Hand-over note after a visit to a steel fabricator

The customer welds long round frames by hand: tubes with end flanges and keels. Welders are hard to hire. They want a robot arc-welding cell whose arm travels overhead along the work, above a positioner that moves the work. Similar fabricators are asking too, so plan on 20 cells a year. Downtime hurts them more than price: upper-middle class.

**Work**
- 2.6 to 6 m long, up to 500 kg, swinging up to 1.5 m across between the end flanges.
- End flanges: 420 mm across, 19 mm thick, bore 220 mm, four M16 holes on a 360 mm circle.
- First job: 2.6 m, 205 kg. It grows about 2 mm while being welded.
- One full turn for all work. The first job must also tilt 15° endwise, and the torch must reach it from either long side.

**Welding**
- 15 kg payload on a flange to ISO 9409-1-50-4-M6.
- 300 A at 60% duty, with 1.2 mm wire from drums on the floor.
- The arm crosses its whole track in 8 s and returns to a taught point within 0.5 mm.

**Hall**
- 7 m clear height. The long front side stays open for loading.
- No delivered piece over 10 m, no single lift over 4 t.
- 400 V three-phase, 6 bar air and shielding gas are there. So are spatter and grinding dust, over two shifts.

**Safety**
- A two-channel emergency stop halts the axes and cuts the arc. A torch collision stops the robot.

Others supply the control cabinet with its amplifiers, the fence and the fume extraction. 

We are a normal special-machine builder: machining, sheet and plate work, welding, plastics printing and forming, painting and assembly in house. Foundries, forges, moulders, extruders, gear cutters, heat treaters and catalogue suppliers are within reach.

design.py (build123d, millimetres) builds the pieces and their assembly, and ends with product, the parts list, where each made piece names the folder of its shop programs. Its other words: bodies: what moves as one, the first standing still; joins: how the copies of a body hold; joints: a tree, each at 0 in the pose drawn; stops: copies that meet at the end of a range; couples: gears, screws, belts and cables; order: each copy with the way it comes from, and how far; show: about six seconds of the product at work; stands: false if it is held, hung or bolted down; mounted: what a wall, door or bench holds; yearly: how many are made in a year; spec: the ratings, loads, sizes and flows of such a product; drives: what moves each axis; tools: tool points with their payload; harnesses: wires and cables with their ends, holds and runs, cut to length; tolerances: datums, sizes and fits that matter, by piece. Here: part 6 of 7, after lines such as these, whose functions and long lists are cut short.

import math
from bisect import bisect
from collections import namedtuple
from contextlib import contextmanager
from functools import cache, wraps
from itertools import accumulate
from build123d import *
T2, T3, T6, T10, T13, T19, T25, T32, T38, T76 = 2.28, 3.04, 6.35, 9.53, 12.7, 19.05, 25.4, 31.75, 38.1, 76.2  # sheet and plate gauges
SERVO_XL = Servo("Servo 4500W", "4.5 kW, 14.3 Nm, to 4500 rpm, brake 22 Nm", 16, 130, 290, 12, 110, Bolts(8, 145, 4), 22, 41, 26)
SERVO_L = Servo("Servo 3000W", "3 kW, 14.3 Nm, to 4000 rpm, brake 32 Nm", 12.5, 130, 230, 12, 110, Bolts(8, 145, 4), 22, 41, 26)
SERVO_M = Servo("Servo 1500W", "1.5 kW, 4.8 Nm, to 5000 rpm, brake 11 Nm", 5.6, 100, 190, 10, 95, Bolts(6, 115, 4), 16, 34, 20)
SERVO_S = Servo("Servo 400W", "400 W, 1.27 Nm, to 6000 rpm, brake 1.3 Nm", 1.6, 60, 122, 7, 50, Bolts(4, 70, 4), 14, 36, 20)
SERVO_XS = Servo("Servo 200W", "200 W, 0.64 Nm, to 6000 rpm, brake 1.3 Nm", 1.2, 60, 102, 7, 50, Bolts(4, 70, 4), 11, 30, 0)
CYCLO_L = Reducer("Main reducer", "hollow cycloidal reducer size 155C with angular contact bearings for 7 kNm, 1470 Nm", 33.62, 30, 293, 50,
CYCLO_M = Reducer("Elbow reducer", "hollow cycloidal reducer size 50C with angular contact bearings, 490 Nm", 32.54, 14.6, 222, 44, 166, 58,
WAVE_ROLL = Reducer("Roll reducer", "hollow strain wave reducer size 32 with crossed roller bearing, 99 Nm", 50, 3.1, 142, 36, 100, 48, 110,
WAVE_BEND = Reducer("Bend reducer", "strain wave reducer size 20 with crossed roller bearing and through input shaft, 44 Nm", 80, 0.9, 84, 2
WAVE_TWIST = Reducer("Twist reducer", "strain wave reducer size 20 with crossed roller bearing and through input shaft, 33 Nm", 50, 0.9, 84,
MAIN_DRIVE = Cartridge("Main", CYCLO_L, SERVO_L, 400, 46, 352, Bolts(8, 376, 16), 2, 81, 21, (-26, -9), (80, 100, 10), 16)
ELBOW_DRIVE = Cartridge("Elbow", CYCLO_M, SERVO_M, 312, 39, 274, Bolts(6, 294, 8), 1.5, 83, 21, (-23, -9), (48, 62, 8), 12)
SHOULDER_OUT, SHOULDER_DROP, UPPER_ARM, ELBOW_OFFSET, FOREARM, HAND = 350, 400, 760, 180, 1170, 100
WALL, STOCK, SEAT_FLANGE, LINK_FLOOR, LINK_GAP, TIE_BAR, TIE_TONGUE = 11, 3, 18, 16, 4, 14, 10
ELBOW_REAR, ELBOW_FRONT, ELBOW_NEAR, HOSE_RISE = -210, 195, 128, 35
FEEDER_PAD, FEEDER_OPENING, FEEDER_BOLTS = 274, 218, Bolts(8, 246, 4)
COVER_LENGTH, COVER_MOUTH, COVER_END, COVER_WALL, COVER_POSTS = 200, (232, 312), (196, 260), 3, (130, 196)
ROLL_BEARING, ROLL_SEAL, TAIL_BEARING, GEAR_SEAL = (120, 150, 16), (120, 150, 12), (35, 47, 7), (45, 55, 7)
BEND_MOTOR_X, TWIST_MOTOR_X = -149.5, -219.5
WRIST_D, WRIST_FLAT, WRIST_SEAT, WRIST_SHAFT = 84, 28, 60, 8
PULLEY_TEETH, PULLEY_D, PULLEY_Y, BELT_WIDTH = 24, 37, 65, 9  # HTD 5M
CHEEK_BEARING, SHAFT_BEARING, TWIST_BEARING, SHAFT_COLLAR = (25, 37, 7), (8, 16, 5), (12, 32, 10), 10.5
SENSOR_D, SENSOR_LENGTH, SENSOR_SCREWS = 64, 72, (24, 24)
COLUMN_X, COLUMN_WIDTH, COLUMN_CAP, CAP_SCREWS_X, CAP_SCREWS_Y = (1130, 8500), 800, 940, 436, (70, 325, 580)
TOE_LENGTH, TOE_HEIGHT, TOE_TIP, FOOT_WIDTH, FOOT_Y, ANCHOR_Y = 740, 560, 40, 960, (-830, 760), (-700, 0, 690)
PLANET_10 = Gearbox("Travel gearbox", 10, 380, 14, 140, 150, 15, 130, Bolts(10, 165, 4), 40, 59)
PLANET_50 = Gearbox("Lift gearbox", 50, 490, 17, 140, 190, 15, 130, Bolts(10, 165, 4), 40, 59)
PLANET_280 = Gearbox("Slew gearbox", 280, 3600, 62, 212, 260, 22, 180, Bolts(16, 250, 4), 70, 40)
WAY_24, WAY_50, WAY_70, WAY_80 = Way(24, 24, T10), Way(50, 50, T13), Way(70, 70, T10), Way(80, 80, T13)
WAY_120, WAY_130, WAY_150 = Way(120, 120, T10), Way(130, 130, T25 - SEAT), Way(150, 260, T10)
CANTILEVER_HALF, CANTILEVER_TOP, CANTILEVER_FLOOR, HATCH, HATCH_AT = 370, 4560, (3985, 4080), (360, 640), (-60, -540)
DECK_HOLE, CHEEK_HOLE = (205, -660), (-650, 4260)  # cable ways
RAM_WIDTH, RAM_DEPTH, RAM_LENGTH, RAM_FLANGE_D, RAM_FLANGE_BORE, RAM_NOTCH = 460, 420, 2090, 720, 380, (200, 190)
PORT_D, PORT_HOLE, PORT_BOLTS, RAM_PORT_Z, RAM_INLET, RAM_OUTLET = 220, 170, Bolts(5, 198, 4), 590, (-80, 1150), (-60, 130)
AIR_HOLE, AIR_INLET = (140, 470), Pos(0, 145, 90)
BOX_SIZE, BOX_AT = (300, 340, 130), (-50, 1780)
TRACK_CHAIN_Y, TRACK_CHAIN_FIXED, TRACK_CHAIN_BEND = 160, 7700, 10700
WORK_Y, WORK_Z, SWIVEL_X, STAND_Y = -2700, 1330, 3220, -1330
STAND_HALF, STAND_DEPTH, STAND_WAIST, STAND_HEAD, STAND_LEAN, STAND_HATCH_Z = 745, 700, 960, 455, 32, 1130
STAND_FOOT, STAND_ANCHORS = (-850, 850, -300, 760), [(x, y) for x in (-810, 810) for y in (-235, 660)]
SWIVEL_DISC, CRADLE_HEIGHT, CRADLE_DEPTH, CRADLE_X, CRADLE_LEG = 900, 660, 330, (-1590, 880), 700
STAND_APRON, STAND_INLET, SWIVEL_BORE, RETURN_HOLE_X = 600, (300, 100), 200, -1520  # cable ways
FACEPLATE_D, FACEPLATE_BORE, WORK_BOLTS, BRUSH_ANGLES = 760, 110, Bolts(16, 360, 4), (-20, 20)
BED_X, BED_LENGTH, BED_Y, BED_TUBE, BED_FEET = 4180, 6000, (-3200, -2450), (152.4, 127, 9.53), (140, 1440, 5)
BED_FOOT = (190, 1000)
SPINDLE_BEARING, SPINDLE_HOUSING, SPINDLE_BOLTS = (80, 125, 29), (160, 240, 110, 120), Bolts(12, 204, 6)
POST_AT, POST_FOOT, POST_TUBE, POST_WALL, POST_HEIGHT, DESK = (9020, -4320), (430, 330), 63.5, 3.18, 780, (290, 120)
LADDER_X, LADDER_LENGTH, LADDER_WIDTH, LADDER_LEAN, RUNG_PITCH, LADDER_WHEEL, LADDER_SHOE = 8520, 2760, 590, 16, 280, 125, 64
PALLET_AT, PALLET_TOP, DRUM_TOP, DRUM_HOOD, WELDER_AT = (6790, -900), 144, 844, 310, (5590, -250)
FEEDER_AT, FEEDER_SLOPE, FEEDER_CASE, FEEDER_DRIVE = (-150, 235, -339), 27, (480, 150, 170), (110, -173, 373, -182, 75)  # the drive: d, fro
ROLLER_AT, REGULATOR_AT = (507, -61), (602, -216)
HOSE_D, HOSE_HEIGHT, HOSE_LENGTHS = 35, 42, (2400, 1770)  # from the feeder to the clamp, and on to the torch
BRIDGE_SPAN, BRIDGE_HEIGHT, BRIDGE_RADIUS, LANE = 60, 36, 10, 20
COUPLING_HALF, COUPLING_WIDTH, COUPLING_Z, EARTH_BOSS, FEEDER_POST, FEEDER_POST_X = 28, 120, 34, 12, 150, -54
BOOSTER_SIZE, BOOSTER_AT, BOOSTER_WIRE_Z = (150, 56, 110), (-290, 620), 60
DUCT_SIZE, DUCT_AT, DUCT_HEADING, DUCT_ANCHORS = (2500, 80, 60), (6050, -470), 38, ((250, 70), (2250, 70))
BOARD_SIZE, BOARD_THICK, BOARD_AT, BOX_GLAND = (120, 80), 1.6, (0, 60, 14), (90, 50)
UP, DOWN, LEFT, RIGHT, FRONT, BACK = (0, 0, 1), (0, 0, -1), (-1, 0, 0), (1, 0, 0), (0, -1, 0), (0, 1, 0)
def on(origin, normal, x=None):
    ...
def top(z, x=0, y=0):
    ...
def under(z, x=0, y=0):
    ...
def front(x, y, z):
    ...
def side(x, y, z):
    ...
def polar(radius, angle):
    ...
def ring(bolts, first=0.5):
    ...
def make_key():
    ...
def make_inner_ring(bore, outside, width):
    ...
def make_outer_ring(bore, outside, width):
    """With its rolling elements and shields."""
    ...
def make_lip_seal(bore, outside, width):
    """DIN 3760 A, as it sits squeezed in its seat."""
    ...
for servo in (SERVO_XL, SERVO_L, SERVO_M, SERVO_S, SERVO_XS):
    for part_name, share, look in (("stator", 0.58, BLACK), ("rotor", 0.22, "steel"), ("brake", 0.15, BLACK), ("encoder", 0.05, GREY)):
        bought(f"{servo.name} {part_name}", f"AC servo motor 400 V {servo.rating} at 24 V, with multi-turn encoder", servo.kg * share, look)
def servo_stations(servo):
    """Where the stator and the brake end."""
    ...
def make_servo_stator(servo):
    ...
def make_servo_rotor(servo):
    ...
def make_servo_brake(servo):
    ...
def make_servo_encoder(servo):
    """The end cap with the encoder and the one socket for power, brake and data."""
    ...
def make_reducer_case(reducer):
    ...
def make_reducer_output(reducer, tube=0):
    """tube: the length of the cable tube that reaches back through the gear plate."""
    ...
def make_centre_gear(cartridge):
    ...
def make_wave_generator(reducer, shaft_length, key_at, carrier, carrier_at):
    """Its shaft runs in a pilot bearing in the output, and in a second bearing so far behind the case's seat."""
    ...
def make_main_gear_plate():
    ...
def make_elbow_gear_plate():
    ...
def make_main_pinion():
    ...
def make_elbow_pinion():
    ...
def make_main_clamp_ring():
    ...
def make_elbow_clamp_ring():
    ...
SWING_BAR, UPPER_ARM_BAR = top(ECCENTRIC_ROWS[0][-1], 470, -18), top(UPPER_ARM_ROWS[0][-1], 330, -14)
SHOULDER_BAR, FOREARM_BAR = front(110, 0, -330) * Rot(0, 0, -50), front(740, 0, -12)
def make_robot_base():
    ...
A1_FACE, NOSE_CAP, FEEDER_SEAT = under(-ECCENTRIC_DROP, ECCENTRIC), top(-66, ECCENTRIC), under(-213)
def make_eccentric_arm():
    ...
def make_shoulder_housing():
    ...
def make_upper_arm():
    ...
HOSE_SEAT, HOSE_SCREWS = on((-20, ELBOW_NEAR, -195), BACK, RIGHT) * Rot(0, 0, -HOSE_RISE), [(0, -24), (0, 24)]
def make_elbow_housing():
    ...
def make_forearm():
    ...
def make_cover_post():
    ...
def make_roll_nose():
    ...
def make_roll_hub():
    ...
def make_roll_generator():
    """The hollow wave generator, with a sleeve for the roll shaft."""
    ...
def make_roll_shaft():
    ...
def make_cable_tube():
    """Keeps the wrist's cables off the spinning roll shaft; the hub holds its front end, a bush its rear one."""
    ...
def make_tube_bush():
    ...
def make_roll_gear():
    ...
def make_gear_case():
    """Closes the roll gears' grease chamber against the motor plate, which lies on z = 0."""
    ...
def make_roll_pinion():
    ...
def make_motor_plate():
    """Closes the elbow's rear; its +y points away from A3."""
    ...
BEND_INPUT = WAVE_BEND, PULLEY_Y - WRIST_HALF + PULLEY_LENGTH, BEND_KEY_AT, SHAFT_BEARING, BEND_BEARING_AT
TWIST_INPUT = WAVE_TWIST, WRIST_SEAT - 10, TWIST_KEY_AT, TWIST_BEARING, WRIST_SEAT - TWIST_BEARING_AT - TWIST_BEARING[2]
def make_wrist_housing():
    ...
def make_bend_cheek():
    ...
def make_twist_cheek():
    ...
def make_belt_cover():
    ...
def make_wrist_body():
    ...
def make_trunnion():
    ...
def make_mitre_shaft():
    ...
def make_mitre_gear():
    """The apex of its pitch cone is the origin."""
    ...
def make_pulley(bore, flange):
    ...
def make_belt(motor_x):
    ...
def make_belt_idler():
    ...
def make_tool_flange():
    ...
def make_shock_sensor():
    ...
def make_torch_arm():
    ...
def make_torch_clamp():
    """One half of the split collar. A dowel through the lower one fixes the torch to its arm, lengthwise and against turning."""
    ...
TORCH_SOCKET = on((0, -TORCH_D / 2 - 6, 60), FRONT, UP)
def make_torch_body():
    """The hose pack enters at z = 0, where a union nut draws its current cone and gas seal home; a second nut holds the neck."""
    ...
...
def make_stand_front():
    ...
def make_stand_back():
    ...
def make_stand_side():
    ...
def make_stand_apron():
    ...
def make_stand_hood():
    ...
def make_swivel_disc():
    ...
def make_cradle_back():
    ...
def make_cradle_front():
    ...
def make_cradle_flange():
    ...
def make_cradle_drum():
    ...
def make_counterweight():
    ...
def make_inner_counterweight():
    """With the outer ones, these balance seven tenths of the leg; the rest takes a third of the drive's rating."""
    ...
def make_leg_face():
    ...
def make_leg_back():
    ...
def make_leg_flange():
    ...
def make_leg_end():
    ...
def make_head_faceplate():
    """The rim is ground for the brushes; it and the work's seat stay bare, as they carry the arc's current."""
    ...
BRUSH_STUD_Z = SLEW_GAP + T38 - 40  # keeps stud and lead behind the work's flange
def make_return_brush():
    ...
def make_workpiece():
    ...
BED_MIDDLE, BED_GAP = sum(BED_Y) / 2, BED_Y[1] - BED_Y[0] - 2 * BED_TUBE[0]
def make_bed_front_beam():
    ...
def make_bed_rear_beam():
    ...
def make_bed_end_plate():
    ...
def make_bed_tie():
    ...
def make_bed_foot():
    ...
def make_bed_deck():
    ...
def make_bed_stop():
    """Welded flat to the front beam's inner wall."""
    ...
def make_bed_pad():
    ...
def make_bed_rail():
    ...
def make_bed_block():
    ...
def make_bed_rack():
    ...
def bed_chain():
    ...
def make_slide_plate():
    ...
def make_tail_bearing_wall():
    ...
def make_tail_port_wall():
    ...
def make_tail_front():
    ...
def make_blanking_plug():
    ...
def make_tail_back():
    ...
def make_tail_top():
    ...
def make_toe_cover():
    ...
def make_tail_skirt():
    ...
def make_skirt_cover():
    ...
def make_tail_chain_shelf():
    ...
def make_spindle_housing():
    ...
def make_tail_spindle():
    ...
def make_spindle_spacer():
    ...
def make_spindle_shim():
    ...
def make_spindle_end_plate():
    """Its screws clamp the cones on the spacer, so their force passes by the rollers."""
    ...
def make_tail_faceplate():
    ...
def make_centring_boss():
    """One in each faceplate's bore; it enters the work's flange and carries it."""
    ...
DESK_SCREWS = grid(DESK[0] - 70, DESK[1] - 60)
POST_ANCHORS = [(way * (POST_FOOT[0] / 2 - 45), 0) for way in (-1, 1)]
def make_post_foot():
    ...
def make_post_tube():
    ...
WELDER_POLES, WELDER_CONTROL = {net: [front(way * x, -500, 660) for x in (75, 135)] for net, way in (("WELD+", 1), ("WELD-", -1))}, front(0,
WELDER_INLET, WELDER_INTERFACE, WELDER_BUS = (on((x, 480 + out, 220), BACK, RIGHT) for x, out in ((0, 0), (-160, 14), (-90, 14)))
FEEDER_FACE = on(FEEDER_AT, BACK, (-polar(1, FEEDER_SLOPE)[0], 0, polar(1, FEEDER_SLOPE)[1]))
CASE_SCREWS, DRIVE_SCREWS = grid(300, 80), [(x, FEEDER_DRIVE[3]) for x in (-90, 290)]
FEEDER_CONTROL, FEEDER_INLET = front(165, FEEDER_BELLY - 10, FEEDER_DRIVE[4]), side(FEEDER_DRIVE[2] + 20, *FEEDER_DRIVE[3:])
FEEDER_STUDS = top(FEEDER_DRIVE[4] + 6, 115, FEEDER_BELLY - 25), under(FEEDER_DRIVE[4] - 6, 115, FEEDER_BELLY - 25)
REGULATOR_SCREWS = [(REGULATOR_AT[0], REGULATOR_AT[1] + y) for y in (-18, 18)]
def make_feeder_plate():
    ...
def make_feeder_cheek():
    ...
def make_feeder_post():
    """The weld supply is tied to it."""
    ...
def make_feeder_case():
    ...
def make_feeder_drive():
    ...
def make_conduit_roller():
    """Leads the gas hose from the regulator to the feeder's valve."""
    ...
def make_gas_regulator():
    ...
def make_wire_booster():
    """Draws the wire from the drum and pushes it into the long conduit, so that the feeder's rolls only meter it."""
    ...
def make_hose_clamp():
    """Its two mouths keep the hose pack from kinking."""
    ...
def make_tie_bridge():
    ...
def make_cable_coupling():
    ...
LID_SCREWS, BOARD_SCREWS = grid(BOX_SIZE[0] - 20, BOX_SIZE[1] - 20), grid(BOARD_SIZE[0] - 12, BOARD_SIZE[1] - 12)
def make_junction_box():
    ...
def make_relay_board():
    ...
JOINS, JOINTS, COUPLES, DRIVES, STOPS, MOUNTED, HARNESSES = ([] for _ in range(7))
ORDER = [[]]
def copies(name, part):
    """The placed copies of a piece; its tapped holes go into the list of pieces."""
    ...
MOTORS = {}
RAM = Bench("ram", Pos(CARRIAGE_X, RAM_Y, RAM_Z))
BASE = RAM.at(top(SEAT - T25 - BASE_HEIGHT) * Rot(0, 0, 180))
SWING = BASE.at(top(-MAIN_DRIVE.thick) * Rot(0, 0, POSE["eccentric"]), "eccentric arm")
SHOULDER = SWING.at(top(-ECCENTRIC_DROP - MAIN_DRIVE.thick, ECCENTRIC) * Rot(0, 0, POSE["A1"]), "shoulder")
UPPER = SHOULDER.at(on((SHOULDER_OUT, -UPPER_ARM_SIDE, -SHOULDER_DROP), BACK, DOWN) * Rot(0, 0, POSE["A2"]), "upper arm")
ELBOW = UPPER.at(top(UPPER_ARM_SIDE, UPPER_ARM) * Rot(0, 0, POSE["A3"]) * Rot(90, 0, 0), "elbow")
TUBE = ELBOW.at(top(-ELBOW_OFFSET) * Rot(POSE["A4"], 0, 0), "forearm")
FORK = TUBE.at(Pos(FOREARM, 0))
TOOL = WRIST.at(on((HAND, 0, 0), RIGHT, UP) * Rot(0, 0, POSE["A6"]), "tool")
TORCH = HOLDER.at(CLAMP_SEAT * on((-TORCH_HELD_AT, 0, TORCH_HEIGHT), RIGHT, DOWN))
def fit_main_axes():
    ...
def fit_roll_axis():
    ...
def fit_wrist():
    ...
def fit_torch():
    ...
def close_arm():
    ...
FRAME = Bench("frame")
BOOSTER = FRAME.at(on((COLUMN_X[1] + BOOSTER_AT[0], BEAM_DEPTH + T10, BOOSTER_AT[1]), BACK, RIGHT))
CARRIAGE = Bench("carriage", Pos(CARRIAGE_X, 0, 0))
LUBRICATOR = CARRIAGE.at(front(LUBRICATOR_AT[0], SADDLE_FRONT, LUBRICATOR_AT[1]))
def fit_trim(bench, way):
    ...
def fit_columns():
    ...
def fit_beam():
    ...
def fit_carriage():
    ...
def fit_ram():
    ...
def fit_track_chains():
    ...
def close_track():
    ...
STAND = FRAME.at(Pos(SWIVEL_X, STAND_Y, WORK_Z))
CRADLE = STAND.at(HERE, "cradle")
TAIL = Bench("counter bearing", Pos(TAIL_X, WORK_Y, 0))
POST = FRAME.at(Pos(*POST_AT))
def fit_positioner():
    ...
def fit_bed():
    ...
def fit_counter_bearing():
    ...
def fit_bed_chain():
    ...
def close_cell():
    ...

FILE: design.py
def fit_surroundings():
    with POST.group("operator post"):
        foot = POST.put("Post foot")
        tube = POST.put("Post tube", on((0, 0, T19), RIGHT, UP), weld=foot)
        POST.put("Post desk", top(T19 + POST_HEIGHT), weld=tube)
        POST.put("Cable bush", side(POST_TUBE / 2, 0, T19 + 70), RIGHT, 20, press=tube)
        POST.put("Button box", top(T19 + POST_HEIGHT + T3))
        POST.screws(5, 12, under(T19 + POST_HEIGHT), DESK_SCREWS)
    MOUNTED.extend([foot, *POST.put_all("Bed anchor", top(T19), POST_ANCHORS, 30)])
    lean_y = -LADDER_LENGTH * math.sin(math.radians(LADDER_LEAN)) - LADDER_WHEEL / 2
    pallet = FRAME.put("Pallet", Pos(*PALLET_AT))
    drum = FRAME.put("Wire drum", Pos(*PALLET_AT, PALLET_TOP), rests=pallet)
    FRAME.put("Drum hood", Pos(*PALLET_AT, DRUM_TOP), rests=drum)
    FRAME.put("Ladder", Pos(LADDER_X, lean_y, T38 + LADDER_SHOE / 2) * Rot(-LADDER_LEAN, 0, 0), rests=["Column foot-2", "Column face-8"])  # it stands on the foot and leans on the face
    FRAME.put("Welder", Pos(*WELDER_AT))


# ======== Welding equipment and wiring
FEEDER = SWING.at(FEEDER_FACE * top(T10))
BOX = RAM.at(on((-RAM_WIDTH / 2, *BOX_AT), LEFT, FRONT))
DUCT = FRAME.at(Pos(*DUCT_AT) * Rot(0, 0, DUCT_HEADING))
WELDER = FRAME.at(Pos(*WELDER_AT))
BRIDGES, COUPLINGS = {}, {}


def weld_bridge(name, bench, place, base):
    """Cables are tied to both its sides, along the place's x."""
    BRIDGES[name] = bench.at(place), bench.at(place).put("Tie bridge", front(0, T6 / 2, 0), travel=30, weld=base)


def fit_coupling(name, bench, place, base):
    bench.at(place).put("Screw pad", Rot(0, 0, 90), travel=20, weld=base)
    seat = bench.at(place * top(T10))
    COUPLINGS[name] = seat.at(top(COUPLING_Z)), seat.put("Cable coupling", travel=20)
    seat.screws(6, 12, top(4), [spot[::-1] for spot in CHAIN_SCREWS])


def fit_feeder():
    with SWING.group("wire feeder", DOWN):
        plate = SWING.put("Feeder plate", FEEDER_SEAT * under(T10))
        SWING.put("Feeder cheek", FEEDER_FACE, BACK, weld=plate)
        SWING.put("Feeder post", FEEDER_SEAT * top(T10, FEEDER_POST_X), DOWN, weld=plate)
        FEEDER.step([FEEDER.place("Feeder case"), FEEDER.place("Feeder drive")])
        FEEDER.put("Conduit roller", Pos(*ROLLER_AT))
        FEEDER.put("Gas regulator", Pos(*REGULATOR_AT))
        FEEDER.screws(6, 20, under(-T10), [(x, -y) for x, y in (*CASE_SCREWS, *DRIVE_SCREWS, *REGULATOR_SCREWS, ROLLER_AT)])
        fit_trim(SWING.at(FEEDER_SEAT), WAY_70)
    SWING.screws(8, 20, FEEDER_SEAT * top(T10), ring(FEEDER_BOLTS))
    ELBOW.at(HOSE_SEAT).put("Hose clamp", travel=20)
    ELBOW.screws(6, 16, HOSE_SEAT * top(6), HOSE_SCREWS, 80)


def fit_junction_box():
    BOX.put("Junction box")
    BOX.screws(6, 12, top(3), BOX_SCREWS, BOX_SIZE[2] + 12)
    BOX.put("Relay board", Pos(BOARD_AT))
    BOX.screws(3, 8, Pos(BOARD_AT) * top(BOARD_THICK), BOARD_SCREWS, BOX_SIZE[2])


def close_junction_box():
    BOX.put("Junction box lid", top(BOX_SIZE[2] - 4), travel=20)
    BOX.screws(5, 12, top(BOX_SIZE[2]), LID_SCREWS)


# One hybrid cable to each motor: plug, mm2 of the power cores and of the two pairs, diameter, and the motor's rated current
MOTOR_LEADS = {SERVO_XL: ("M23 9", 2.5, 0.5, 14.2, 9), SERVO_L: ("M23 9", 1, 0.5, 10.4, 6.6), SERVO_M: ("M17 9", 0.5, 0.5, 8.4, 3.3),
               SERVO_S: ("M17 9", 0.25, 0.25, 7.1, 1.2), SERVO_XS: ("Micro-Fit 2x5", 0.25, 0.25, 7.1, 0.7)}
HYBRID = "9x{} screened hybrid robot cable with a twisted data pair in a screen of its own"
BUNDLED = {HYBRID.format(1): (HYBRID.format(1.5), 11.9)}  # a size up in the track's long bundle
CLEANER_CORES = (("+24V", "brown", 0.6), ("GND", "blue", 0.6), ("REAM", "white", 0.02), ("CUT", "black", 0.02), ("VICE_OPEN", "grey", 0.01))
FEEDER_CORES = (("+42V", "brown", 4), ("0V", "blue", 4), ("CAN_H", "white", 0.05), ("CAN_L", "green", 0.05), ("SHOCK_A", "grey", 0.02), ("SHOCK_B", "pink", 0.02))
BUTTON_CORES = [(net, colour, 0.02) for net, colour in (("STOP1_A", "white"), ("STOP1_B", "brown"), ("STOP2_A", "green"), ("STOP2_B", "yellow"), ("+24V", "red"), ("START", "grey"),
                                                        ("HALT", "pink"), ("RESET", "blue"))]
INTERFACE_CORES = [(net, colour, 0.02) for net, colour in (("+24V", "red"), ("GND", "blue"), ("ARC_START", "black"), ("ARC_ON", "violet"), ("WELD_STOP1_A", "white"), ("WELD_STOP1_B", "brown"),
                                                           ("WELD_STOP2_A", "green"), ("WELD_STOP2_B", "yellow"))] + list(FEEDER_CORES[4:])
WIRE_CONDUIT = ("PTFE hose 8x4", 8)
WELD_LEAD = ("95 mm2 flex black", 135)  # two of them carry 350 A at 60% duty
HOSE_JACKET = "conduit 26"


class Harness:
    """Laid after what has been fitted so far."""

    def __init__(self, name):
        self.ends, self.holds, self.runs, self.wires, self.cables, self.used = {}, {}, [], [], [], {}
        HARNESSES.append({"name": name, "after": ORDER[0][-1]["put"][0], "ends": self.ends, "holds": self.holds, "runs": self.runs, "wires": self.wires, "cables": self.cables})

    def end(self, key, bench, copy, by, **more):
        self.ends[key] = {"on": copy, "by": by, "at": bench.point(), "out": bench.way(UP), "row": bench.way(RIGHT), **more}

    def coupling(self, key, pins, way=1, **more):
        bench, copy = COUPLINGS[key]
        self.end(key, bench.at(on((way * COUPLING_HALF, 0, 0), (way, 0, 0), BACK)), copy, f"heavy-duty {pins}", amps=16, keyed="coding pins", **more)

    def tie(self, key, bench, copy, along=RIGHT):
        self.holds[key] = {"tie": copy, "at": bench.point(), "along": bench.way(along)}

    def bridges(self, lane, d, *names):
        for name in names:
            bench, copy = BRIDGES[name]
            self.tie(name, bench.at(top(BRIDGE_HEIGHT, 0, lane * (T6 + d) / 2)), copy)

    def run(self, *via, **more):
        self.runs.append({"via": list(via), **more})

    def chain(self, fixed, length, moving):
        self.holds[moving]["along"] = self.holds[fixed]["along"]
        self.run(fixed, length, moving, chain=True)

    def pin(self, end):
        self.used[end] = self.used.get(end, 0) + 1
        return str(self.used[end])

    def cable(self, kind, d, start, end, cores=()):
        wired = {"cores": [[net, self.pin(start), self.pin(end), colour, amps] for net, colour, amps in cores]} if cores else {}
        self.cables.append({"kind": kind, "d": d, "from": start, "to": end, **wired})

    def fork(self, key, bench, along):
        self.holds[key] = {"at": bench.point(), "along": bench.way(along)}

    def weld_leads(self, net, end):
        """One from each of a pole's two studs, to the end with the same number; they meet under the studs."""
        self.fork("welder fork", WELDER.at(Pos(sum(stud.position.X for stud in WELDER_POLES[net]) / 2, -640, 400)), (0, -0.5, -0.87))
        for number, stud in enumerate(WELDER_POLES[net], 1):
            self.end(f"welder {number}", WELDER.at(stud * on((0, 0, 0), FRONT, UP)), "Welder-1", "ring M12")
            self.wires.append([net, f"welder {number}.1", f"{end} {number}.1", *WELD_LEAD])
            self.run(f"welder {number}", 300, "welder fork")

    def motor(self, joint, source, leaves=None):
        """leaves: the way the cable leaves an angled plug."""
        motor = MOTORS[joint]
        servo, (plug, size, pairs, d, amps) = motor.servo, MOTOR_LEADS[motor.servo]
        socket = under(-servo.length - 14) if servo.plug else on((servo.frame / 2 + 7, -6, servo_stations(servo)[1] - 7.5), FRONT, UP)
        angled = {"exit": leaves, "row": list(Vector(motor.bench.way(UP)).cross(Vector(leaves)))} if leaves else {}
        self.end(joint, motor.bench.at(socket), motor.encoder, plug, keyed="label", **angled)
        power = [(net, colour, amps) for net, colour in (("U", "brown"), ("V", "black"), ("W", "grey"))]
        small = [(net, f"{colour} {pairs} mm2", load) for net, colour, load in (("BRAKE+", "red", 0.5), ("BRAKE-", "blue", 0.5), ("DSL_SCREEN", "orange", 0), ("DSL+", "white", 0.1), ("DSL-", "violet", 0.1))]
        self.cable(HYBRID.format(size), d, source, joint, [("PE", "green-yellow", 0), *((f"{joint}_{net}", colour, load) for net, colour, load in power + small)])


def way_points(bench, *points):
    return [bench.point(*point) for point in points]

def wire_arm():
    arm = Harness("Arm")
    arm.coupling("robot base", 64, fitted_in_place=True)
    arm.bridges(-1, 27, "ram foot")
    for key, bench, copy, bar, d in (("swing", SWING, "Eccentric arm-1", SWING_BAR, 25), ("shoulder", SHOULDER, "Shoulder housing-1", SHOULDER_BAR, 25),
                                     ("upper arm", UPPER, "Upper arm-1", UPPER_ARM_BAR, 18), ("forearm", TUBE, "Forearm-1", FOREARM_BAR, 14)):
        arm.tie(key, bench.at(bar * Pos(0, (TIE_TONGUE + d) / 2)), copy)
    arm.tie("motor cover", ELBOW.at(Pos(ELBOW_REAR - 100, COVER_POSTS[0] / 2 - 14, COVER_POSTS[1] / 2 - ELBOW_OFFSET)), "Cover post-3", LEFT)
    for joint, leaves in (("eccentric", None), ("A1", SHOULDER.way(polar(1, 35))), ("A2", SHOULDER.way(DOWN)), ("A3", ELBOW.way(DOWN)), ("A4", ELBOW.way(BACK)), ("A5", None), ("A6", None)):
        arm.motor(joint, "robot base", leaves)
    # The harness is threaded link by link as the arm grows, not laid at one step; these are closed while their link is still open
    for entry in (arm.holds["shoulder"], arm.ends["A1"], arm.ends["A6"]):
        entry["after"] = entry.get("tie") or entry["on"]
    arm.run("robot base", 83, "ram foot")
    arm.run("ram foot", 340, "eccentric")
    arm.run("ram foot", 1265, RAM.point(-10, 60, 130), *way_points(SWING, (14, 0, 60), (15, 0, -60), (130, 0, -150)), "swing")
    arm.run("swing", 885, *way_points(SWING, (640, 0, -105), (770, 0, -105), (800, 0, -180)), *way_points(SHOULDER, (0, 0, -20), (15, -10, -210)), "shoulder")
    arm.run("shoulder", 530, *way_points(SHOULDER, (175, 50, -400), (150, 125, -390), (60, 120, -325), (-20, 60, -290)), "A1")
    arm.run("shoulder", 325, SHOULDER.point(210, 80, -430), "A2")
    arm.run("shoulder", 915, *way_points(SHOULDER, (260, 10, -440), (350, -90, -405)), *way_points(UPPER, (0, 0, 30), (0, 0, -60), (110, 0, -125)), "upper arm")
    arm.run("upper arm", 1030, *way_points(UPPER, (660, 0, -120), (760, 0, -55)), *way_points(ELBOW, (0, -170, 0), (-40, -60, -45), (ELBOW_REAR, 10, -95)), "motor cover")
    arm.run("motor cover", 630, *way_points(ELBOW, (ELBOW_REAR, 16, -80), (-70, 50, -70)), "A3")
    arm.run("motor cover", 235, ELBOW.point(-380, 72, -170), "A4")
    arm.run("motor cover", 1265, *way_points(ELBOW, (-370, 25, -130), (-280, 0, -180), (-200, 0, -180), (240, 0, -180)), "forearm")
    arm.run("forearm", 290, *way_points(FORK, (-280, -8, 22), (-235, -30, 39)), "A5")
    arm.run("forearm", 260, FORK.point(-282, 18, -20), "A6")


def wire_track():
    MOUNTED.extend([DUCT.put("Floor duct", top(DUCT_SIZE[2] / 2)), *DUCT.put_all("Bed anchor", top(T19), DUCT_ANCHORS, 30)])
    track, weld = Harness("Track"), Harness("Weld supply")
    for key, pins, way in (("robot plug", 64, 1), ("track plug", 24, 1), ("robot base", 64, -1)):
        track.coupling(key, pins, way)
    for cable in next(harness for harness in HARNESSES if harness["name"] == "Arm")["cables"]:
        kind, d = BUNDLED.get(cable["kind"], (cable["kind"], cable["d"]))
        track.cable(kind, d, "robot plug", "robot base", [(net, colour, amps) for net, _, _, colour, amps in cable["cores"]])
    track.motor("travel", "track plug", list(UP))
    track.motor("lift", "track plug", list(RIGHT))
    track.ends["board"] = {"board": "Relay board-1", "ref": "J1", "keyed": "colour"}
    track.cable("5x0.5 robot cable", 6.5, "track plug", "board", CLEANER_CORES)
    track.ends["hall air"] = {"by": "open", "at": [COLUMN_X[1] - 20, 1100, 6], "out": list(FRONT)}
    track.end("cleaner air", RAM.at(SHELF_FACE * SHELF_SEAT * AIR_INLET), "Torch cleaner-1", "fitting")
    track.cable("PU hose 10x7", 10, "hall air", "cleaner air")
    weld.ends["hall gas"] = {"by": "open", "at": [COLUMN_X[1] - 90, 1100, 4], "out": list(FRONT)}
    weld.end("regulator", FEEDER.at(under(0, *REGULATOR_AT)), "Gas regulator-1", "fitting")
    weld.end("welder", WELDER.at(WELDER_CONTROL), "Welder-1", "M23 6")
    weld.end("feeder", FEEDER.at(FEEDER_CONTROL), "Feeder drive-1", "M23 6")
    weld.end("booster", BOOSTER.at(side(BOOSTER_SIZE[0] / 2, 0, BOOSTER_WIRE_Z)), "Wire booster-1", "fitting")
    weld.end("wire inlet", FEEDER.at(FEEDER_INLET), "Feeder drive-1", "fitting")
    weld.weld_leads("WELD+", "feeder")
    weld.cable("6x2.5 screened robot cable", 12, "welder", "feeder", FEEDER_CORES)
    weld.cable("PU hose 6x4", 6, "hall gas", "regulator")
    weld.cable(*WIRE_CONDUIT, "booster", "wire inlet")
    for harness, lane, d, beyond_deck, over_edge, to_trough, to_deck in ((track, 1, 42, 34, 1615, 870, 885), (weld, -1, 32, 32, 1545, 990, 830)):
        x, y = COLUMN_X[1] + lane * LANE, 480 - lane * LANE
        harness.bridges(lane, d, "column foot", "column middle", "beam back", "beam top", "trough")
        harness.holds["trough"]["after"] = "Track rack-1"  # chain and cables go in together, and this tie is closed before the upper run lies over it
        harness.bridges(-lane, d, "tow arm", "deck")
        harness.bridges(-lane, beyond_deck, "chain bracket", "chain arm", "ram")
        harness.run("column foot", 1610, "column middle", 1670, "beam back", over_edge, [x - 60, 680, 4760], [x - 260, y + 40, 4790], "beam top", to_trough,
                    [7130 + lane * LANE, 320, 4750], [7330, TRACK_CHAIN_Y + lane * LANE, 4750], "trough", cover="ties")
        harness.chain("trough", 7880, "tow arm")
        harness.run("tow arm", to_deck, *way_points(CARRIAGE, (235 - lane * LANE, 85, 4935), (215 - lane * LANE, -100, 4830), (275 - lane * LANE, -330, 4640)), "deck", 440, "chain bracket", cover="ties")
        harness.chain("chain bracket", 2165, "chain arm")
        harness.run("chain arm", 840, *way_points(RAM, (RAM_WIDTH / 2, RAM_INLET[0], RAM_INLET[1] + 30 + lane * LANE), (40 - lane * LANE, 90, 1080)), "ram", cover="ties")
    track.run("robot plug", 380, "column foot", cover="ties")
    track.run("track plug", 430, "column foot")
    track.run("deck", 720, *way_points(CARRIAGE, (DECK_HOLE[0] + 12, DECK_HOLE[1], CANTILEVER_TOP), (230, -600, 4420), (160, -450, 4400)), "lift")
    track.run("deck", 1310, *way_points(CARRIAGE, (DECK_HOLE[0] - 12, DECK_HOLE[1], CANTILEVER_TOP), (130, -670, 4280), (-CANTILEVER_HALF, *CHEEK_HOLE)), "travel")
    track.run("hall air", 1350, [COLUMN_X[1] - 20, 850, 90], [COLUMN_X[1] - 10, 760, 600], "column foot")
    track.run("ram", 830, *way_points(RAM, (90, 110, 680), (AIR_HOLE[0], -60, 500), (AIR_HOLE[0], -RAM_DEPTH / 2, AIR_HOLE[1]), (90, -320, 450)), "cleaner air")
    track.run("ram", 210, "robot base", cover="ties")
    track.run("ram", 1395, *way_points(RAM, (-110, 130, 800), (-170, 60, 950), (-160, -40, 1600)), BOX.point(0, -90, 0), BOX.point(-30, -30, 80), "board")
    for name, x in (("duct entry", 10), ("duct exit", DUCT_SIZE[0] - 10)):
        weld.holds[name] = {"by": "tape", "on": "Floor duct-1", "at": DUCT.point(x, 0, 17.5), "along": DUCT.way(RIGHT)}  # the duct's own clips
    weld.run("welder", 345, "welder fork")
    weld.run("welder fork", 790, [5730, -880, 130], DUCT.point(-170, -60, 30), "duct entry", cover="sleeve")
    weld.run("duct entry", DUCT_SIZE[0] - 19, "duct exit", cover="sleeve", **{"in": "Floor duct-1"})
    weld.run("duct exit", 1400, DUCT.point(DUCT_SIZE[0] + 200, 0, 70), [8440, 900, 450], "column foot", cover="sleeve")
    weld.run("hall gas", 1365, [COLUMN_X[1] - 90, 850, 90], [COLUMN_X[1] - 70, 700, 500], "column foot")
    weld.run("booster", 595, "column foot")
    weld.run("ram", 1535, RAM.point(30, 50, 250), *way_points(SWING, (-15, 0, 60), (-15, 0, -200)), "feeder post", cover="sleeve")
    weld.tie("feeder post", SWING.at(FEEDER_SEAT * top(120, FEEDER_POST_X + (T19 + 32) / 2)), "Feeder post-1", UP)
    weld.fork("feeder fork", FEEDER.at(Pos(10, -450, 50)), (0.9, 0.2, 0.39))
    weld.run("feeder post", 830, *way_points(SWING, (-10, 40, -580), (-110, 150, -760)), "feeder fork", cover="sleeve")
    weld.run("feeder fork", 235, "feeder")
    weld.run("feeder fork", 905, *way_points(FEEDER, (240, -460, 75), (400, -500, 75), (545, -400, 75), (520, -290, 75)), "wire inlet")
    for number, stud in enumerate(FEEDER_STUDS, 1):
        weld.end(f"feeder {number}", FEEDER.at(stud * on((0, 0, 0), FRONT if number == 1 else BACK, UP)), "Feeder drive-1", "ring M12")
        weld.run("feeder fork", 225, f"feeder {number}")
    weld.run("feeder post", 940, *way_points(SWING, (-110, 0, -430), (-400, 50, -380), (-720, 90, -290)), "regulator")
    cleaner = Harness("Torch cleaner")
    cleaner.ends["board"] = {"board": "Relay board-1", "ref": "J2", "keyed": "colour", "fitted_in_place": True}
    cleaner.end("cleaner", RAM.at(SHELF_FACE * SHELF_SEAT * front(0, -190, 100)), "Torch cleaner-1", "M12 5")
    cleaner.holds["gland"] = {"by": "Junction box-1", "at": BOX.point(BOX_GLAND[0], -BOX_SIZE[1] / 2 - 9, BOX_GLAND[1]), "along": list(DOWN)}
    cleaner.bridges(1, 7.5, "ram side")
    cleaner.cable("5x0.5 cable", 7.5, "board", "cleaner", (("+24V_FUSED", "brown", 0.1), CLEANER_CORES[1], ("REAM_VALVE", "white", 0.2), ("CUT_VALVE", "black", 0.2), CLEANER_CORES[4]))
    cleaner.run("board", 300, "gland", 365, "ram side", 1015, *way_points(RAM, (-290, -160, 800), (-400, -300, 460)), "cleaner")


def wire_booster():
    wire, air = Harness("Drum conduit"), Harness("Booster air")
    wire.end("drum", FRAME.at(Pos(*PALLET_AT, DRUM_TOP + DRUM_HOOD)), "Drum hood-1", "fitting")
    wire.end("booster", BOOSTER.at(on((-BOOSTER_SIZE[0] / 2, 0, BOOSTER_WIRE_Z), LEFT, BACK)), "Wire booster-1", "fitting")
    wire.cable(*WIRE_CONDUIT, "drum", "booster")
    wire.run("drum", 3250, [6850, -700, 1750], [7500, 600, 1000], "booster")
    air.ends["hall"] = {"by": "open", "at": [COLUMN_X[1] + BOOSTER_AT[0], 950, 5], "out": list(FRONT)}
    air.end("booster", BOOSTER.at(on((50, BOOSTER_SIZE[1] / 2, BOOSTER_WIRE_Z), BACK, UP)), "Wire booster-1", "fitting")
    air.cable("PU hose 8x6", 8, "hall", "booster")
    air.run("hall", 725, "booster")


def pipe_grease():
    """One line from the lubricator to each of the track's blocks"""
    outlets = {"left": LUBRICATOR.at(top(100, 20, -35)), "lower right": LUBRICATOR.at(front(35, -60, 70)), "upper right": LUBRICATOR.at(side(50, -25, 70))}
    for name, blocks in (("left", TRACK_BLOCKS[:2]), ("lower right", TRACK_BLOCKS[2:3]), ("upper right", TRACK_BLOCKS[3:])):
        lines = Harness(f"Grease {name}")
        lines.end("outlet", outlets[name], "Lubricator-1", "fitting", pitch=16)
        for number, (x, z) in enumerate(blocks, 1):
            lines.end(f"block {number}", CARRIAGE.at(front(x, SADDLE_FRONT, z)), "Saddle plate-1", "fitting")
            lines.cable("black PA hose 6x4", 6, "outlet", f"block {number}")
        if name == "left":
            lines.bridges(1, 12, "left cheek")
            lines.run("outlet", 1615, *way_points(CARRIAGE, (480, -560, 4290), *((way * CANTILEVER_HALF, CHEEK_HOLE[0], CHEEK_HOLE[1] + 12) for way in (1, -1)), (-460, -600, 4310)), "left cheek")
            lines.run("left cheek", 385, "block 1")
            lines.run("left cheek", 570, CARRIAGE.point(-590, -300, 4550), "block 2")
        elif name == "lower right":
            lines.run("outlet", 170, "block 1")
        else:
            lines.run("outlet", 400, CARRIAGE.point(660, -200, 4550), "block 1")


def wire_torch():
    """The hose pack is bought with its couplings: one hose with current braid, gas way and wire liner, and the shock sensor's pair, in a corrugated jacket."""
    _, nose, _, y, z = FEEDER_DRIVE
    pack, clamp = Harness("Hose pack"), ELBOW.at(HOSE_SEAT * top(HOSE_HEIGHT))
    pack.end("feeder", FEEDER.at(on((nose - 40, y, z), LEFT, BACK)), "Feeder drive-1", "mould")
    pack.end("torch", TORCH.at(under(0)), "Torch body-1", "mould")
    pack.holds["clamp"] = {"by": "Hose clamp-1", "at": clamp.point(), "along": clamp.way(RIGHT)}
    pack.cable("black coaxial robot torch hose 360 A", 18, "feeder", "torch")
    pack.cable("2x0.25 robot cable", 4.2, "feeder", "torch", FEEDER_CORES[4:])
    # Its loops swing out to the front, and are as full as the axes' whole ranges need
    pack.run("feeder", HOSE_LENGTHS[0], *way_points(SWING, (135, 490, -850), (-115, 840, -1220)), *way_points(ELBOW, (-355, 940, -450), (-290, 480, -520), (-180, 205, -325)), "clamp", cover=HOSE_JACKET)
    pack.run("clamp", HOSE_LENGTHS[1], *way_points(ELBOW, (320, 320, -170), (705, 540, -230), (1075, 330, -110)), "torch", cover=HOSE_JACKET)
    sensor = Harness("Shock sensor")
    sensor.end("sensor", TOOL.at(side(SENSOR_D / 2, 0, 35)), "Shock sensor-1", "mould")
    sensor.end("torch", TORCH.at(TORCH_SOCKET), "Torch body-1", "M8 3", exit=TOOL.way(DOWN), row=TOOL.way(RIGHT))
    sensor.cable("2x0.25 robot cable", 4.2, "sensor", "torch", FEEDER_CORES[4:])
    sensor.run("sensor", 135, "torch")
    gas = Harness("Gas loop")
    gas.end("regulator", FEEDER.at(on((REGULATOR_AT[0], REGULATOR_AT[1] + 40, 60), BACK, UP)), "Gas regulator-1", "fitting")
    gas.end("feeder", FEEDER.at(side(FEEDER_CASE[0] / 2, -10, 60)), "Feeder case-1", "fitting")
    gas.cable("PU hose 8x6", 8, "regulator", "feeder")
    gas.run("regulator", 490, *way_points(FEEDER.at(top(60, *ROLLER_AT)), polar(52, 35), polar(52, 90)), "feeder")


def wire_welder():
    mains, interface, bus = Harness("Welder mains"), Harness("Welder interface"), Harness("Welder bus")
    for harness, socket, plug, far in ((mains, WELDER_INLET, "mould", "hall"), (interface, WELDER_INTERFACE, "M23 12", "cabinet"), (bus, WELDER_BUS, "M12 8", "cabinet")):
        harness.end("welder", WELDER.at(socket), "Welder-1", plug)
        harness.ends[far] = {"by": "open", "at": [WELDER.at(socket).point()[0], 900, 7], "out": list(FRONT)}
    mains.cable("4x6 cable", 13.4, "hall", "welder", (("PE", "green-yellow", 0), ("L1", "brown", 22), ("L2", "black", 22), ("L3", "grey", 22)))  # the hall's outlet is fused at 25 A
    mains.run("welder", 722, "hall")
    interface.cable("10x0.5 screened cable", 9, "cabinet", "welder", INTERFACE_CORES)
    interface.run("welder", 650, "cabinet")
    bus.cable("Cat6 fieldbus cable, X-coded", 6.5, "cabinet", "welder")
    bus.run("welder", 670, "cabinet")


def wire_cell():
    positioner, back, bed, post = Harness("Positioner"), Harness("Weld return"), Harness("Counter bearing"), Harness("Operator post")
    positioner.coupling("stand", 24)
    positioner.motor("swivel", "stand", list(RIGHT))
    positioner.motor("turn", "stand", list(BACK))
    back.weld_leads("WELD-", "brush")
    for harness, lane, d in ((positioner, -1, 20), (back, 1, 31)):
        harness.bridges(lane, d, "stand wall", "cradle end")
        harness.run("stand wall", 2390, *way_points(STAND, (200, 200, -180), (0, 130, lane * 25), (0, -110, lane * 25), (-220, -250, lane * 25)), "cradle end")
    positioner.run("stand", 163, "stand wall", 875, STAND.point(260, 450, -280), "swivel")
    positioner.run("cradle end", 1567, *way_points(CRADLE, (CRADLE_X[0], -250, 0), (-2000, -550, 0)), "turn")
    back.run("welder fork", 2400, [5330, -980, 220], [4700, -1000, 200], STAND.point(STAND_HALF, T25 + STAND_INLET[0], T38 + STAND_INLET[1] - WORK_Z), STAND.point(400, 150, -1000), "stand wall")
    for number, angle in enumerate(BRUSH_ANGLES, 1):
        stud = CRADLE.at(side(CRADLE_X[0], CRADLE_AXIS, 0) * Rot(0, 0, angle) * on((FACEPLATE_D / 2 + 72, 0, BRUSH_STUD_Z), RIGHT, UP))
        back.end(f"brush {number}", stud, f"Return brush-{number}", "ring M10")
        back.run("cradle end", 1005, CRADLE.point(RETURN_HOLE_X, CRADLE_FRONT, angle / 2), f"brush {number}")
    bed.coupling("bed", 24)
    bed.motor("shift", "bed", list(RIGHT))
    bed.bridges(-1, 11, "bed deck", "tail shelf")
    bed.holds["tail shelf"]["after"] = "Toe cover-1"  # closed before the chain's end is screwed down beside it
    bed.run("bed", 190, "bed deck")
    bed.chain("bed deck", 4015, "tail shelf")
    bed.run("tail shelf", 485, TAIL.point(500, -20, 580), "shift")
    post.end("buttons", POST.at(under(T19 + POST_HEIGHT + T3 - 12)), "Button box-1", "M12 8", fitted_in_place=True)
    post.ends["cabinet"] = {"by": "open", "at": POST.point(500, 500, 4), "out": list(LEFT)}
    post.cable("8x0.25 cable", 6.5, "buttons", "cabinet", BUTTON_CORES)
    post.holds["bush"] = {"by": "Cable bush-1", "at": POST.point(POST_TUBE / 2, 0, T19 + 70), "along": list(RIGHT)}
    post.run("buttons", 705, POST.point(-12, 0, 160), "bush")
    post.run("bush", 712, *way_points(POST, (150, 30, 60), (260, 250, 20)), "cabinet")


def wire_earth():
    """Each anchored weldment has a lead of its own to the hall's bonding conductor."""
    spots = {"Column foot-1": (COLUMN_X[0] + 300, FOOT_Y[1] - 35, T38), "Column foot-2": (COLUMN_X[1] + 300, FOOT_Y[1] - 35, T38),
             "Stand foot-1": (SWIVEL_X + STAND_FOOT[0] + 35, STAND_Y + STAND_FOOT[3] - 25, T38), "Bed foot-5": (BED_X + BED_FEET[0] + 4 * BED_FEET[1], BED_MIDDLE + BED_FOOT[1] / 2 - 35, T19)}
    for number, (foot, at) in enumerate(spots.items(), 1):
        bench = FRAME.at(Pos(at))
        stud = bench.put("Earth stud", travel=30, weld=foot)
        lead = Harness(f"Earth {number}")
        lead.end("stud", bench.at(on((0, 0, EARTH_BOSS), BACK, UP)), stud, "ring M8")
        lead.ends["hall"] = {"by": "open", "at": bench.point(0, 180, 5 - at[2]), "out": list(FRONT)}
        lead.wires.append(["PE", "stud.1", "hall.1", "16 mm2 green-yellow"])
        lead.run("stud", 182, "hall")


# ======== The order of assembly
fit_columns()
fit_beam()
fit_positioner()
fit_bed()
fit_counter_bearing()
fit_bed_chain()
fit_carriage()
pipe_grease()
fit_ram()
fit_main_axes()
fit_roll_axis()
fit_wrist()
fit_torch()
wire_arm()
fit_feeder()
fit_junction_box()
fit_track_chains()
fit_surroundings()
wire_track()
wire_booster()
wire_torch()
wire_welder()
wire_cell()
wire_earth()
close_track()
close_arm()
close_cell()
close_junction_box()

if __name__ == "__main__":
    assembly = Compound(children=[
        *copies("Column foot", make_column_foot()),  # Column foot
        *copies("Column face", make_column_face()),  # Column face
        *copies("Column side", make_column_side()),  # Column side
        *copies("Column diaphragm", make_column_diaphragm()),  # Column diaphragm
        *copies("Toe cheek", make_toe_cheek()),  # Toe cheek
        *copies("Toe plate", make_toe_plate()),  # Toe plate
        *copies("Column cap", make_column_cap()),  # Column cap
        *copies("Column anchor", make_column_anchor()),  # Column anchor
        *copies("Tie bridge", make_tie_bridge()),  # Tie bridge
        *copies("Screw pad", make_screw_pad()),  # Screw pad
        *copies("Cable coupling", make_cable_coupling()),  # Cable coupling
        *copies("Wire booster", make_wire_booster()),  # Wire booster
        *copies("Beam flange", make_beam_flange()),  # Beam flange
        *copies("Beam web", make_beam_web()),  # Beam web
        *copies("Beam diaphragm", make_beam_diaphragm()),  # Beam diaphragm
        *copies("Beam end plate", make_beam_end_plate()),  # Beam end plate
        *copies("Tapped splice plate", make_tapped_splice_plate()),  # Tapped splice plate
        *copies("End stringer", make_end_stringer()),  # End stringer
        *copies("Beam stringer", make_beam_stringer()),  # Beam stringer
        *copies("Track pad", make_track_pad()),  # Track pad
        *copies("Rack pad", make_rack_pad()),  # Rack pad
        *copies("Beam seat", make_beam_seat()),  # Beam seat
        *copies("Splice plate", make_splice_plate()),  # Splice plate
        *copies("Beam end cover", make_beam_end_cover()),  # Beam end cover
        *copies("Chain trough", make_chain_trough()),  # Chain trough
        *copies("Glide skid", make_glide_skid()),  # Glide skid
        *copies("Track rail", make_track_rail()),  # Track rail
        *copies("Track block", make_track_block()),  # Track block
        *copies("Track rack", make_track_rack()),  # Track rack
        *copies("Buffer bracket", make_buffer_bracket()),  # Buffer bracket
        *copies("Bracket gusset", make_bracket_gusset()),  # Bracket gusset
        *copies("Shock absorber", make_shock_absorber()),  # Shock absorber
        *copies("Stand foot", make_stand_foot()),  # Stand foot
        *copies("Stand apron", make_stand_apron()),  # Stand apron
        *copies("Stand front", make_stand_front()),  # Stand front
        *copies("Stand side", make_stand_side()),  # Stand side
        *copies("Stand hood", make_stand_hood()),  # Stand hood
        *copies("Stand back", make_stand_back()),  # Stand back
        *copies("Edge trim 130", make_edge_trim(WAY_130)),  # Edge trim 130
        *copies("Edge trim 120", make_edge_trim(WAY_120)),  # Edge trim 120
        *copies("Slewing inner ring", make_slewing_inner_ring()),  # Slewing inner ring
        *copies("Slewing outer ring", make_slewing_outer_ring()),  # Slewing outer ring
        *copies("Slew gearbox output", make_gearbox_output(PLANET_280)),  # Slew gearbox output
        *copies("Slew gearbox input", make_gearbox_input(PLANET_280)),  # Slew gearbox input
        *copies("Slew gearbox case", make_gearbox_case(PLANET_280)),  # Slew gearbox case
        *copies("Slew pinion", make_slew_pinion()),  # Slew pinion
        *copies("Servo 4500W stator", make_servo_stator(SERVO_XL)),  # Servo 4500W stator
        *copies("Servo 4500W brake", make_servo_brake(SERVO_XL)),  # Servo 4500W brake
        *copies("Servo 4500W encoder", make_servo_encoder(SERVO_XL)),  # Servo 4500W encoder
        *copies("Servo 4500W rotor", make_servo_rotor(SERVO_XL)),  # Servo 4500W rotor
        *copies("Swivel disc", make_swivel_disc()),  # Swivel disc
        *copies("Cradle back", make_cradle_back()),  # Cradle back
        *copies("Cradle flange", make_cradle_flange()),  # Cradle flange
        *copies("Cradle drum", make_cradle_drum()),  # Cradle drum
        *copies("Inner counterweight", make_inner_counterweight()),  # Inner counterweight
        *copies("Cradle front", make_cradle_front()),  # Cradle front
        *copies("Leg face", make_leg_face()),  # Leg face
        *copies("Leg flange", make_leg_flange()),  # Leg flange
        *copies("Leg end", make_leg_end()),  # Leg end
        *copies("Leg back", make_leg_back()),  # Leg back
        *copies("Counterweight", make_counterweight()),  # Counterweight
        *copies("Edge trim 80", make_edge_trim(WAY_80)),  # Edge trim 80
        *copies("Head faceplate", make_head_faceplate()),  # Head faceplate
        *copies("Return brush", make_return_brush()),  # Return brush
        *copies("Centring boss", make_centring_boss()),  # Centring boss
        *copies("Workpiece", make_workpiece()),  # Workpiece
        *copies("Bed foot", make_bed_foot()),  # Bed foot
        *copies("Bed front beam", make_bed_front_beam()),  # Bed front beam
        *copies("Bed rear beam", make_bed_rear_beam()),  # Bed rear beam
        *copies("Bed tie", make_bed_tie()),  # Bed tie
        *copies("Bed deck", make_bed_deck()),  # Bed deck
        *copies("Bed pad", make_bed_pad()),  # Bed pad
        *copies("Low rack pad", make_low_rack_pad()),  # Low rack pad
        *copies("Bed end plate", make_bed_end_plate()),  # Bed end plate
        *copies("Bed anchor", make_bed_anchor()),  # Bed anchor
        *copies("Bed rail", make_bed_rail()),  # Bed rail
        *copies("Bed block", make_bed_block()),  # Bed block
        *copies("Bed rack", make_bed_rack()),  # Bed rack
        *copies("Slide plate", make_slide_plate()),  # Slide plate
        *copies("Tail bearing wall", make_tail_bearing_wall()),  # Tail bearing wall
        *copies("Tail port wall", make_tail_port_wall()),  # Tail port wall
        *copies("Tail front", make_tail_front()),  # Tail front
        *copies("Tail back", make_tail_back()),  # Tail back
        *copies("Tail top", make_tail_top()),  # Tail top
        *copies("Tail skirt", make_tail_skirt()),  # Tail skirt
        *copies("Tail chain shelf", make_tail_chain_shelf()),  # Tail chain shelf
        *copies("Spindle housing", make_spindle_housing()),  # Spindle housing
        *copies("Spindle bearing outer ring", make_outer_ring(*SPINDLE_BEARING)),  # Spindle bearing outer ring
        *copies("Spindle bearing inner ring", make_inner_ring(*SPINDLE_BEARING)),  # Spindle bearing inner ring
        *copies("Tail spindle", make_tail_spindle()),  # Tail spindle
        *copies("Spindle spacer", make_spindle_spacer()),  # Spindle spacer
        *copies("Spindle shim", make_spindle_shim()),  # Spindle shim
        *copies("Spindle end plate", make_spindle_end_plate()),  # Spindle end plate
        *copies("Tail faceplate", make_tail_faceplate()),  # Tail faceplate
        *copies("Grease nipple", make_grease_nipple()),  # Grease nipple
        *copies("Lift gearbox output", make_gearbox_output(PLANET_50)),  # Lift gearbox output
        *copies("Lift gearbox input", make_gearbox_input(PLANET_50)),  # Lift gearbox input
        *copies("Lift gearbox case", make_gearbox_case(PLANET_50)),  # Lift gearbox case
        *copies("Rack pinion", make_rack_pinion()),  # Rack pinion
        *copies("Servo 3000W stator", make_servo_stator(SERVO_L)),  # Servo 3000W stator
        *copies("Servo 3000W brake", make_servo_brake(SERVO_L)),  # Servo 3000W brake
        *copies("Servo 3000W encoder", make_servo_encoder(SERVO_L)),  # Servo 3000W encoder
        *copies("Servo 3000W rotor", make_servo_rotor(SERVO_L)),  # Servo 3000W rotor
        *copies("Toe cover", make_toe_cover()),  # Toe cover
        *copies("Blanking plug", make_blanking_plug()),  # Blanking plug
        *copies("Skirt cover", make_skirt_cover()),  # Skirt cover
        *copies("Bed stop", make_bed_stop()),  # Bed stop
        *copies("Buffer", make_buffer()),  # Buffer
        *copies("Bed chain fixed run", make_fixed_run(bed_chain)),  # Bed chain fixed run
        *copies("Bed chain moving run", make_moving_run(bed_chain)),  # Bed chain moving run
        *copies("Saddle plate", make_saddle_plate()),  # Saddle plate
        *copies("Cantilever cheek", make_cantilever_cheek()),  # Cantilever cheek
        *copies("Cantilever floor", make_cantilever_floor()),  # Cantilever floor
        *copies("Cantilever deck", make_cantilever_deck()),  # Cantilever deck
        *copies("Head plate", make_head_plate()),  # Head plate
        *copies("Saddle rib", make_saddle_rib()),  # Saddle rib
        *copies("Chain bracket", make_chain_bracket()),  # Chain bracket
        *copies("Tow arm", make_tow_arm()),  # Tow arm
        *copies("Stop block", make_stop_block()),  # Stop block
        *copies("Travel gearbox output", make_gearbox_output(PLANET_10)),  # Travel gearbox output
        *copies("Travel gearbox input", make_gearbox_input(PLANET_10)),  # Travel gearbox input
        *copies("Travel gearbox case", make_gearbox_case(PLANET_10)),  # Travel gearbox case
        *copies("Edge trim 50", make_edge_trim(WAY_50)),  # Edge trim 50
        *copies("Lubricator", make_lubricator()),  # Lubricator
        *copies("Ram flange", make_ram_flange()),  # Ram flange
        *copies("Ram back", make_ram_back()),  # Ram back
        *copies("Ram left side", make_ram_left_side()),  # Ram left side
        *copies("Ram right side", make_ram_right_side()),  # Ram right side
        *copies("Ram front", make_ram_front()),  # Ram front
        *copies("Ram lip", make_ram_lip()),  # Ram lip
        *copies("Chain arm", make_chain_arm()),  # Chain arm
        *copies("Lift pad", make_lift_pad()),  # Lift pad
        *copies("Absorber lug", make_absorber_lug()),  # Absorber lug
        *copies("Lift shock absorber", make_lift_shock_absorber()),  # Lift shock absorber
        *copies("Lift rail", make_lift_rail()),  # Lift rail
        *copies("Lift block", make_lift_block()),  # Lift block
        *copies("Lift rack", make_lift_rack()),  # Lift rack
        *copies("Edge trim 150", make_edge_trim(WAY_150)),  # Edge trim 150
        *copies("Edge trim 24", make_edge_trim(WAY_24)),  # Edge trim 24
        *copies("Cleaner shelf", make_cleaner_shelf()),  # Cleaner shelf
        *copies("Torch cleaner", make_torch_cleaner()),  # Torch cleaner
        *copies("Robot base", make_robot_base()),  # Robot base
        *copies("Main gear plate", make_main_gear_plate()),  # Main gear plate
        *copies("Main seal", make_lip_seal(*MAIN_DRIVE.seal)),  # Main seal
        *copies("Main reducer case", make_reducer_case(CYCLO_L)),  # Main reducer case
        *copies("Main reducer output", make_reducer_output(CYCLO_L, MAIN_DRIVE.thick)),  # Main reducer output
        *copies("Main reducer input", make_centre_gear(MAIN_DRIVE)),  # Main reducer input
        *copies("Main pinion", make_main_pinion()),  # Main pinion
        *copies("Eccentric arm", make_eccentric_arm()),  # Eccentric arm
        *copies("Main clamp ring", make_main_clamp_ring()),  # Main clamp ring
        *copies("Shoulder housing", make_shoulder_housing()),  # Shoulder housing
        *copies("Upper arm", make_upper_arm()),  # Upper arm
        *copies("Elbow housing", make_elbow_housing()),  # Elbow housing
        *copies("Elbow gear plate", make_elbow_gear_plate()),  # Elbow gear plate
        *copies("Elbow seal", make_lip_seal(*ELBOW_DRIVE.seal)),  # Elbow seal
        *copies("Elbow reducer case", make_reducer_case(CYCLO_M)),  # Elbow reducer case
        *copies("Elbow reducer output", make_reducer_output(CYCLO_M, ELBOW_DRIVE.thick)),  # Elbow reducer output
        *copies("Elbow reducer input", make_centre_gear(ELBOW_DRIVE)),  # Elbow reducer input
        *copies("Servo 1500W stator", make_servo_stator(SERVO_M)),  # Servo 1500W stator

        *copies("Servo 1500W brake", make_servo_brake(SERVO_M)),  # Servo 1500W brake
        *copies("Servo 1500W encoder", make_servo_encoder(SERVO_M)),  # Servo 1500W encoder
        *copies("Servo 1500W rotor", make_servo_rotor(SERVO_M)),  # Servo 1500W rotor
        *copies("Elbow pinion", make_elbow_pinion()),  # Elbow pinion
        *copies("Elbow clamp ring", make_elbow_clamp_ring()),  # Elbow clamp ring
        *copies("Roll reducer case", make_reducer_case(WAVE_ROLL)),  # Roll reducer case
        *copies("Roll reducer output", make_reducer_output(WAVE_ROLL)),  # Roll reducer output
        *copies("Roll reducer input", make_roll_generator()),  # Roll reducer input
        *copies("Roll shaft", make_roll_shaft()),  # Roll shaft
        *copies("Key", make_key()),  # Key
        *copies("Gear case", make_gear_case()),  # Gear case
        *copies("Gear seal", make_lip_seal(*GEAR_SEAL)),  # Gear seal
        *copies("Roll gear", make_roll_gear()),  # Roll gear
        *copies("Motor plate", make_motor_plate()),  # Motor plate
        *copies("Shaft bearing outer ring", make_outer_ring(*TAIL_BEARING)),  # Shaft bearing outer ring
        *copies("Shaft bearing inner ring", make_inner_ring(*TAIL_BEARING)),  # Shaft bearing inner ring
        *copies("Servo 400W stator", make_servo_stator(SERVO_S)),  # Servo 400W stator
        *copies("Servo 400W brake", make_servo_brake(SERVO_S)),  # Servo 400W brake
        *copies("Servo 400W encoder", make_servo_encoder(SERVO_S)),  # Servo 400W encoder
        *copies("Servo 400W rotor", make_servo_rotor(SERVO_S)),  # Servo 400W rotor
        *copies("Roll pinion", make_roll_pinion()),  # Roll pinion
        *copies("Cover post", make_cover_post()),  # Cover post
        *copies("Roll nose", make_roll_nose()),  # Roll nose
        *copies("Roll bearing outer ring", make_outer_ring(*ROLL_BEARING)),  # Roll bearing outer ring
        *copies("Roll bearing inner ring", make_inner_ring(*ROLL_BEARING)),  # Roll bearing inner ring
        *copies("Roll seal", make_lip_seal(*ROLL_SEAL)),  # Roll seal
        *copies("Roll hub", make_roll_hub()),  # Roll hub
        *copies("Cable tube", make_cable_tube()),  # Cable tube
        *copies("Tube bush", make_tube_bush()),  # Tube bush
        *copies("Forearm", make_forearm()),  # Forearm
        *copies("Wrist housing", make_wrist_housing()),  # Wrist housing
        *copies("Bend cheek", make_bend_cheek()),  # Bend cheek
        *copies("Input bearing outer ring", make_outer_ring(*SHAFT_BEARING)),  # Input bearing outer ring
        *copies("Input bearing inner ring", make_inner_ring(*SHAFT_BEARING)),  # Input bearing inner ring
        *copies("Bend reducer case", make_reducer_case(WAVE_BEND)),  # Bend reducer case
        *copies("Bend reducer output", make_reducer_output(WAVE_BEND)),  # Bend reducer output
        *copies("Bend reducer input", make_wave_generator(*BEND_INPUT)),  # Bend reducer input
        *copies("Wrist body", make_wrist_body()),  # Wrist body
        *copies("Trunnion", make_trunnion()),  # Trunnion
        *copies("Mitre bearing outer ring", make_outer_ring(*SHAFT_BEARING)),  # Mitre bearing outer ring
        *copies("Mitre bearing inner ring", make_inner_ring(*SHAFT_BEARING)),  # Mitre bearing inner ring
        *copies("Mitre shaft", make_mitre_shaft()),  # Mitre shaft
        *copies("Mitre gear", make_mitre_gear()),  # Mitre gear
        *copies("Twist reducer case", make_reducer_case(WAVE_TWIST)),  # Twist reducer case
        *copies("Twist reducer output", make_reducer_output(WAVE_TWIST)),  # Twist reducer output
        *copies("Twist reducer input", make_wave_generator(*TWIST_INPUT)),  # Twist reducer input
        *copies("Twist bearing outer ring", make_outer_ring(*TWIST_BEARING)),  # Twist bearing outer ring
        *copies("Twist bearing inner ring", make_inner_ring(*TWIST_BEARING)),  # Twist bearing inner ring
        *copies("Servo 200W stator", make_servo_stator(SERVO_XS)),  # Servo 200W stator
        *copies("Servo 200W brake", make_servo_brake(SERVO_XS)),  # Servo 200W brake
        *copies("Servo 200W encoder", make_servo_encoder(SERVO_XS)),  # Servo 200W encoder
        *copies("Servo 200W rotor", make_servo_rotor(SERVO_XS)),  # Servo 200W rotor
        *copies("Twist cheek", make_twist_cheek()),  # Twist cheek
        *copies("Cheek bearing outer ring", make_outer_ring(*CHEEK_BEARING)),  # Cheek bearing outer ring
        *copies("Cheek bearing inner ring", make_inner_ring(*CHEEK_BEARING)),  # Cheek bearing inner ring
        *copies("Motor pulley", make_pulley(SERVO_XS.shaft, PULLEY_D - 5)),  # Motor pulley
        *copies("Axis pulley", make_pulley(WRIST_SHAFT, PULLEY_D + 5)),  # Axis pulley
        *copies("Bend belt", make_belt(BEND_MOTOR_X)),  # Bend belt
        *copies("Belt idler", make_belt_idler()),  # Belt idler
        *copies("Belt cover", make_belt_cover()),  # Belt cover
        *copies("Twist belt", make_belt(TWIST_MOTOR_X)),  # Twist belt
        *copies("Tool flange", make_tool_flange()),  # Tool flange
        *copies("Shock sensor", make_shock_sensor()),  # Shock sensor
        *copies("Torch arm", make_torch_arm()),  # Torch arm
        *copies("Torch clamp", make_torch_clamp()),  # Torch clamp
        *copies("Torch body", make_torch_body()),  # Torch body
        *copies("Neck liner", make_neck_liner()),  # Neck liner
        *copies("Torch neck", make_torch_neck()),  # Torch neck
        *copies("Neck sleeve", make_neck_sleeve()),  # Neck sleeve
        *copies("Contact tip", make_contact_tip()),  # Contact tip
        *copies("Gas nozzle", make_gas_nozzle()),  # Gas nozzle
        *copies("Feeder plate", make_feeder_plate()),  # Feeder plate
        *copies("Feeder cheek", make_feeder_cheek()),  # Feeder cheek
        *copies("Feeder post", make_feeder_post()),  # Feeder post
        *copies("Feeder case", make_feeder_case()),  # Feeder case
        *copies("Feeder drive", make_feeder_drive()),  # Feeder drive
        *copies("Conduit roller", make_conduit_roller()),  # Conduit roller
        *copies("Gas regulator", make_gas_regulator()),  # Gas regulator
        *copies("Edge trim 70", make_edge_trim(WAY_70)),  # Edge trim 70
        *copies("Hose clamp", make_hose_clamp()),  # Hose clamp
        *copies("Junction box", make_junction_box()),  # Junction box
        *copies("Relay board", make_relay_board()),  # Relay board
        *copies("Track chain fixed run", make_fixed_run(track_chain)),  # Track chain fixed run
        *copies("Track chain moving run", make_moving_run(track_chain)),  # Track chain moving run
        *copies("Lift chain fixed run", make_fixed_run(lift_chain)),  # Lift chain fixed run
        *copies("Lift chain moving run", make_moving_run(lift_chain)),  # Lift chain moving run
        *copies("Post foot", make_post_foot()),  # Post foot
        *copies("Post tube", make_post_tube()),  # Post tube
